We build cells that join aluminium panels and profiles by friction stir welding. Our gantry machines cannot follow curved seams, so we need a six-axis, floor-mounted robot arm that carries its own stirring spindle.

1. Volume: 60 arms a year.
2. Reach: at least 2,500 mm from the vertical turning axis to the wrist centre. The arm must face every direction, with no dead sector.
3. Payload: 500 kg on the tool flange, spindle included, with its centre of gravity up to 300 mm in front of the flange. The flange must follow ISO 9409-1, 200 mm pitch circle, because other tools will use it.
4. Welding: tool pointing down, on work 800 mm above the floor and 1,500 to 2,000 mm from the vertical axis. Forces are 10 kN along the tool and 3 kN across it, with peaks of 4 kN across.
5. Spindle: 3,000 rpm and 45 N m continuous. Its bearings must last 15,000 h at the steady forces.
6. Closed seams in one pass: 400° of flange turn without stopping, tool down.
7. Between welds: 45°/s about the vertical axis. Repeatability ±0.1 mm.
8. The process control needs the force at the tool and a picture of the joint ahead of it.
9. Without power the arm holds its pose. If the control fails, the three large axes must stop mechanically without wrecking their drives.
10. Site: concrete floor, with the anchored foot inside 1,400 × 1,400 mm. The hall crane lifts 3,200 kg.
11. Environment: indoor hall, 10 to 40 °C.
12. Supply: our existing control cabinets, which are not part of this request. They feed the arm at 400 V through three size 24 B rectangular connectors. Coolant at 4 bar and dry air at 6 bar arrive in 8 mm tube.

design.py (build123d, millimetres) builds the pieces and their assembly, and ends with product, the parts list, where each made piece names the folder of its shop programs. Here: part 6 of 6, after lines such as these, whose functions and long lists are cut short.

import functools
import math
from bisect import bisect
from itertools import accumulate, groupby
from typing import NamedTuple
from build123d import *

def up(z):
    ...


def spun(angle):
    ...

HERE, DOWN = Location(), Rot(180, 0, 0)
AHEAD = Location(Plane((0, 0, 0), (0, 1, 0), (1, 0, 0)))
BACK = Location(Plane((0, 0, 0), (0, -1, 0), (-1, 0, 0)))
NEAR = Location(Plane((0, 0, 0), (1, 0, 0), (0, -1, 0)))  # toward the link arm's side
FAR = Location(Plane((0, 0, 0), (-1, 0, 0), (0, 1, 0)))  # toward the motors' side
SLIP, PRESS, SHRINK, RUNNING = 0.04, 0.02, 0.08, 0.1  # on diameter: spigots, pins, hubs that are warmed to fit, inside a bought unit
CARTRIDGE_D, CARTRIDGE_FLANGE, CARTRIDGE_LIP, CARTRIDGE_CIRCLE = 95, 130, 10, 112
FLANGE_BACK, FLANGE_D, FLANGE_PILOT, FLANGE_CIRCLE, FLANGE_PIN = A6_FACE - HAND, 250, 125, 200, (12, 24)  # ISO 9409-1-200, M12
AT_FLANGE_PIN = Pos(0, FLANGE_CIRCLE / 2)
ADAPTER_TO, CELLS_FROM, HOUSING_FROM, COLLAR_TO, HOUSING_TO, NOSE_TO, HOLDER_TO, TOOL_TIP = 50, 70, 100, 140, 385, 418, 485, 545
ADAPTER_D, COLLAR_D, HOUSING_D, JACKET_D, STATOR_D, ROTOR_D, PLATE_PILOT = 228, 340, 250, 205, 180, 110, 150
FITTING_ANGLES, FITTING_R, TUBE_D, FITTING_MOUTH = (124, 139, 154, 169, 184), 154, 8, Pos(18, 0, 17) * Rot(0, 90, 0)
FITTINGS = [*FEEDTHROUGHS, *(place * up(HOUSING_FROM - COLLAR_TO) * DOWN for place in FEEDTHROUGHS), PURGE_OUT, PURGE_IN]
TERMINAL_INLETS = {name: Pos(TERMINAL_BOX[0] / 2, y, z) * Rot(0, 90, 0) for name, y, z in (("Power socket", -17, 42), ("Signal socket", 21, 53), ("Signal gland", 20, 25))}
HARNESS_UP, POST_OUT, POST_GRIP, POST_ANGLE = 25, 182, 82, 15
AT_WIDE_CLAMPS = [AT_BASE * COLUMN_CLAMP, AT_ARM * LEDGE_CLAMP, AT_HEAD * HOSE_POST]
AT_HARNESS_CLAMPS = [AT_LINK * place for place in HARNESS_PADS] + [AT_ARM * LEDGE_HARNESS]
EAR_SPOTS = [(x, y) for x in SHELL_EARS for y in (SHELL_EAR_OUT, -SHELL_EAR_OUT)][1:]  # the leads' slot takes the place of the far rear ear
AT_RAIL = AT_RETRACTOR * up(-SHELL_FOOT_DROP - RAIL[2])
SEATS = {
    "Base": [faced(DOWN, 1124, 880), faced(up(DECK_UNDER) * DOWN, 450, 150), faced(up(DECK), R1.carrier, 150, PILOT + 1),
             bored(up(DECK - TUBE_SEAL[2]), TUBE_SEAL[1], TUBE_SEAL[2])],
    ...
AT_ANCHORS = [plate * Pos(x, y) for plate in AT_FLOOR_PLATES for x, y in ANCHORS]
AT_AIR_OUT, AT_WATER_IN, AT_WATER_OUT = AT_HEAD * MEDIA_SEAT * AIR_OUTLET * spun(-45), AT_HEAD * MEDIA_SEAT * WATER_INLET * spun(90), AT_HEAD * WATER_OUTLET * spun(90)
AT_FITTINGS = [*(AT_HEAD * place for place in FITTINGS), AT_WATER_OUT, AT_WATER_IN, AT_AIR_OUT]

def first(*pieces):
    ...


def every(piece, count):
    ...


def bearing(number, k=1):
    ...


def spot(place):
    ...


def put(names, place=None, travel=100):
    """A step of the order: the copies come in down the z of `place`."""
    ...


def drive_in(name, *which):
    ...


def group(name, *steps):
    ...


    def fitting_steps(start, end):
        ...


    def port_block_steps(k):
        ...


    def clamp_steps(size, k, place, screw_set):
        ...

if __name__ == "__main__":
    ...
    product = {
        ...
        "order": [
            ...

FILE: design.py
            # spindle
            put("Flange pin-1", AHEAD), put("Spindle adapter-1", AHEAD), put("Sensor plate-1", AHEAD), *drive_in("Adapter screw"),
            group("jacket", put("Cooling jacket-1"), put("Spindle stator-1", BACK, 200), put("Jacket seal-1", BACK), put("Front jacket seal-1", AHEAD)),
            group("shaft", put("Spindle shaft-1"), put(bearing("7314", 1), BACK, 350), put(bearing("7314", 2), BACK, 350), put("Locknut-1", BACK, 350),
                  put("Spindle rotor-1", BACK, 220), put(every("Drive pin", 2), AHEAD)),
            group("nose", put("Nose cap-1"), put("Nose seal-1", BACK)), group("tail", put("End shield-1"), put(bearing("6210"), AHEAD)),
            group("camera", put("Camera bracket-1"), put(first("Camera", "Ring lamp"), DOWN), *drive_in("Camera screw")),
            group("spindle", put("Spindle housing-1"), put("@jacket", BACK, 220), put("@shaft", AHEAD, 360), put("@nose", AHEAD), *drive_in("Nose screw"),
                  put("Lead sleeve-1", HERE), put("@tail", BACK), *drive_in("Shield screw"),
                  put(first("Encoder", "Encoder ring"), BACK), *drive_in("Encoder screw"), put("Tool holder-1", AHEAD), *drive_in("Draw bolt"),
                  put("Stirring tool-1", AHEAD), *drive_in("Tool screw"),
                  *port_block_steps(2), *fitting_steps(0, len(FITTINGS) - 1)),
            put(every("Load cell", 3), AHEAD), put("@spindle", AHEAD), *drive_in("Load cell screw"), *port_block_steps(1),
            group("terminals", put("Terminal box-1"), put("Terminal strip-1", HERE), *drive_in("Strip screw"), put(every("Grommet", 2), HERE), put(first(*TERMINAL_INLETS), FAR, 20)),
            put("@terminals", HERE), *drive_in("Terminal box screw"), put("Earth lug-2", HERE), *drive_in("Earth screw", 1), put("Terminal lid-1", HERE), *drive_in("Lid screw", 1),
            group("media", put("Media block-1"), put("Port seal-1", DOWN, 20), put("Way plug-1", FAR, 20)), put("@media", HERE, 150), *drive_in("Media block screw"),
            put(first("Flow switch", "Air valve"), HERE), *fitting_steps(len(FITTINGS) - 1, len(AT_FITTINGS)), put("@camera", AHEAD, 250), *drive_in("Bracket screw"),
            # dress pack: hoses and leads are laid in before each cap and shell goes on
            put("Lead clamp-1", HERE),
            *[step for k, place in enumerate(AT_HARNESS_CLAMPS) for step in (
                put(f"Harness clamp-{2 * k + 1}", place), put(f"Harness clamp-{2 * k + 2}", place), *drive_in("Harness screw", k))],
            *clamp_steps("Slim", 1, NEAR, drive_in("Clamp screw", 0)), *clamp_steps("Slim", 2, NEAR, drive_in("Clamp screw", 1)),
            *clamp_steps("Wide", 2, HERE, drive_in("Clamp screw", 3)), put("Hose post-1", AT_WIDE_CLAMPS[2]), *clamp_steps("Wide", 3, AT_WIDE_CLAMPS[2], drive_in("Post screw")),
            put("Retractor rail-1", AT_RAIL), *drive_in("Rail screw"), put("Rear lower shell-1", AT_RAIL), put("Front lower shell-1", AT_RAIL), *drive_in("Shell foot screw"),
            *[put(copy, AT_RAIL, 160) for copy in first("Spring seat", "Trumpet", "Retractor spring", "Rear upper shell", "Front upper shell")],
            *drive_in("Shell screw"), put(every("Shell nut", len(EAR_SPOTS)), AT_RAIL * DOWN, 20), put("Hose protector-1", FAR),
        ],
        "show": [
            {"move": {"A1": -30, "A2": 25, "A3": -5, "A5": 70, "A6": 90}, "seconds": 1.4},
            {"move": {"A2": 32, "A3": -4, "A5": 62, "spindle": 720}, "seconds": 0.7},
            {"move": {"A1": 25, "A6": 145, "spindle": 3600}, "seconds": 2, "steady": True},
            {"move": {"A2": -15, "A3": -15, "A4": 90, "A5": -60}, "seconds": 1.5},
            {"move": {"A1": 0, "A2": 0, "A3": 0, "A4": 0, "A5": 0, "A6": 0}, "seconds": 1.2},
        ],

        "tolerances": {
            "together": [["Forearm", "Wrist motor plate"]],
            "Tool flange": {"features": [{"at": spot(up(-6) * AT_FLANGE_PIN), "position": 0.04}, {"at": [0, 0, -4], "d": FLANGE_PILOT, "size": "H7"}]},
            "Spindle adapter": {"features": [{"at": spot(spun(-POST_ANGLE) * up(6) * AT_FLANGE_PIN), "position": 0.04},
                                             *({"at": [0, 0, z], "d": d - SLIP, "size": "h7"} for d, z in ((FLANGE_PILOT, -3), (PLATE_PILOT, ADAPTER_TO + 3)))]},
            "Sensor plate": {"features": [{"at": [0, 0, ADAPTER_TO + 3], "d": PLATE_PILOT, "size": "H7"}]},
            **{name: {"features": [{"at": spot(seat.at * up(seat.height / 2)), "d": seat.outer, "size": "H8"} for seat in SEATS[name] if seat.outer == CARTRIDGE_D]}
               for name in ("Wrist fork", "Swing housing")},
        },
        "stands": False,
        "mounted": every("Floor plate", 4) + every("Anchor rod", len(AT_ANCHORS)),  # the rods go on 170 into the concrete
        "spec": {"grams": 2640000, "volts": 400, "watts": 27500,
                 "loads": [{"on": "Stirring tool-1", "newtons": 10000, "way": [-1, 0, 0]}, {"in": "Cylinder barrel-1", "bar": 280}],
                 "flows": [{"of": "water", "bar": 4, "in": spot(AT_WATER_IN * FITTING_MOUTH * up(-1)), "out": spot(AT_WATER_OUT * FITTING_MOUTH * up(-1)), "bore": 5}]},
    }
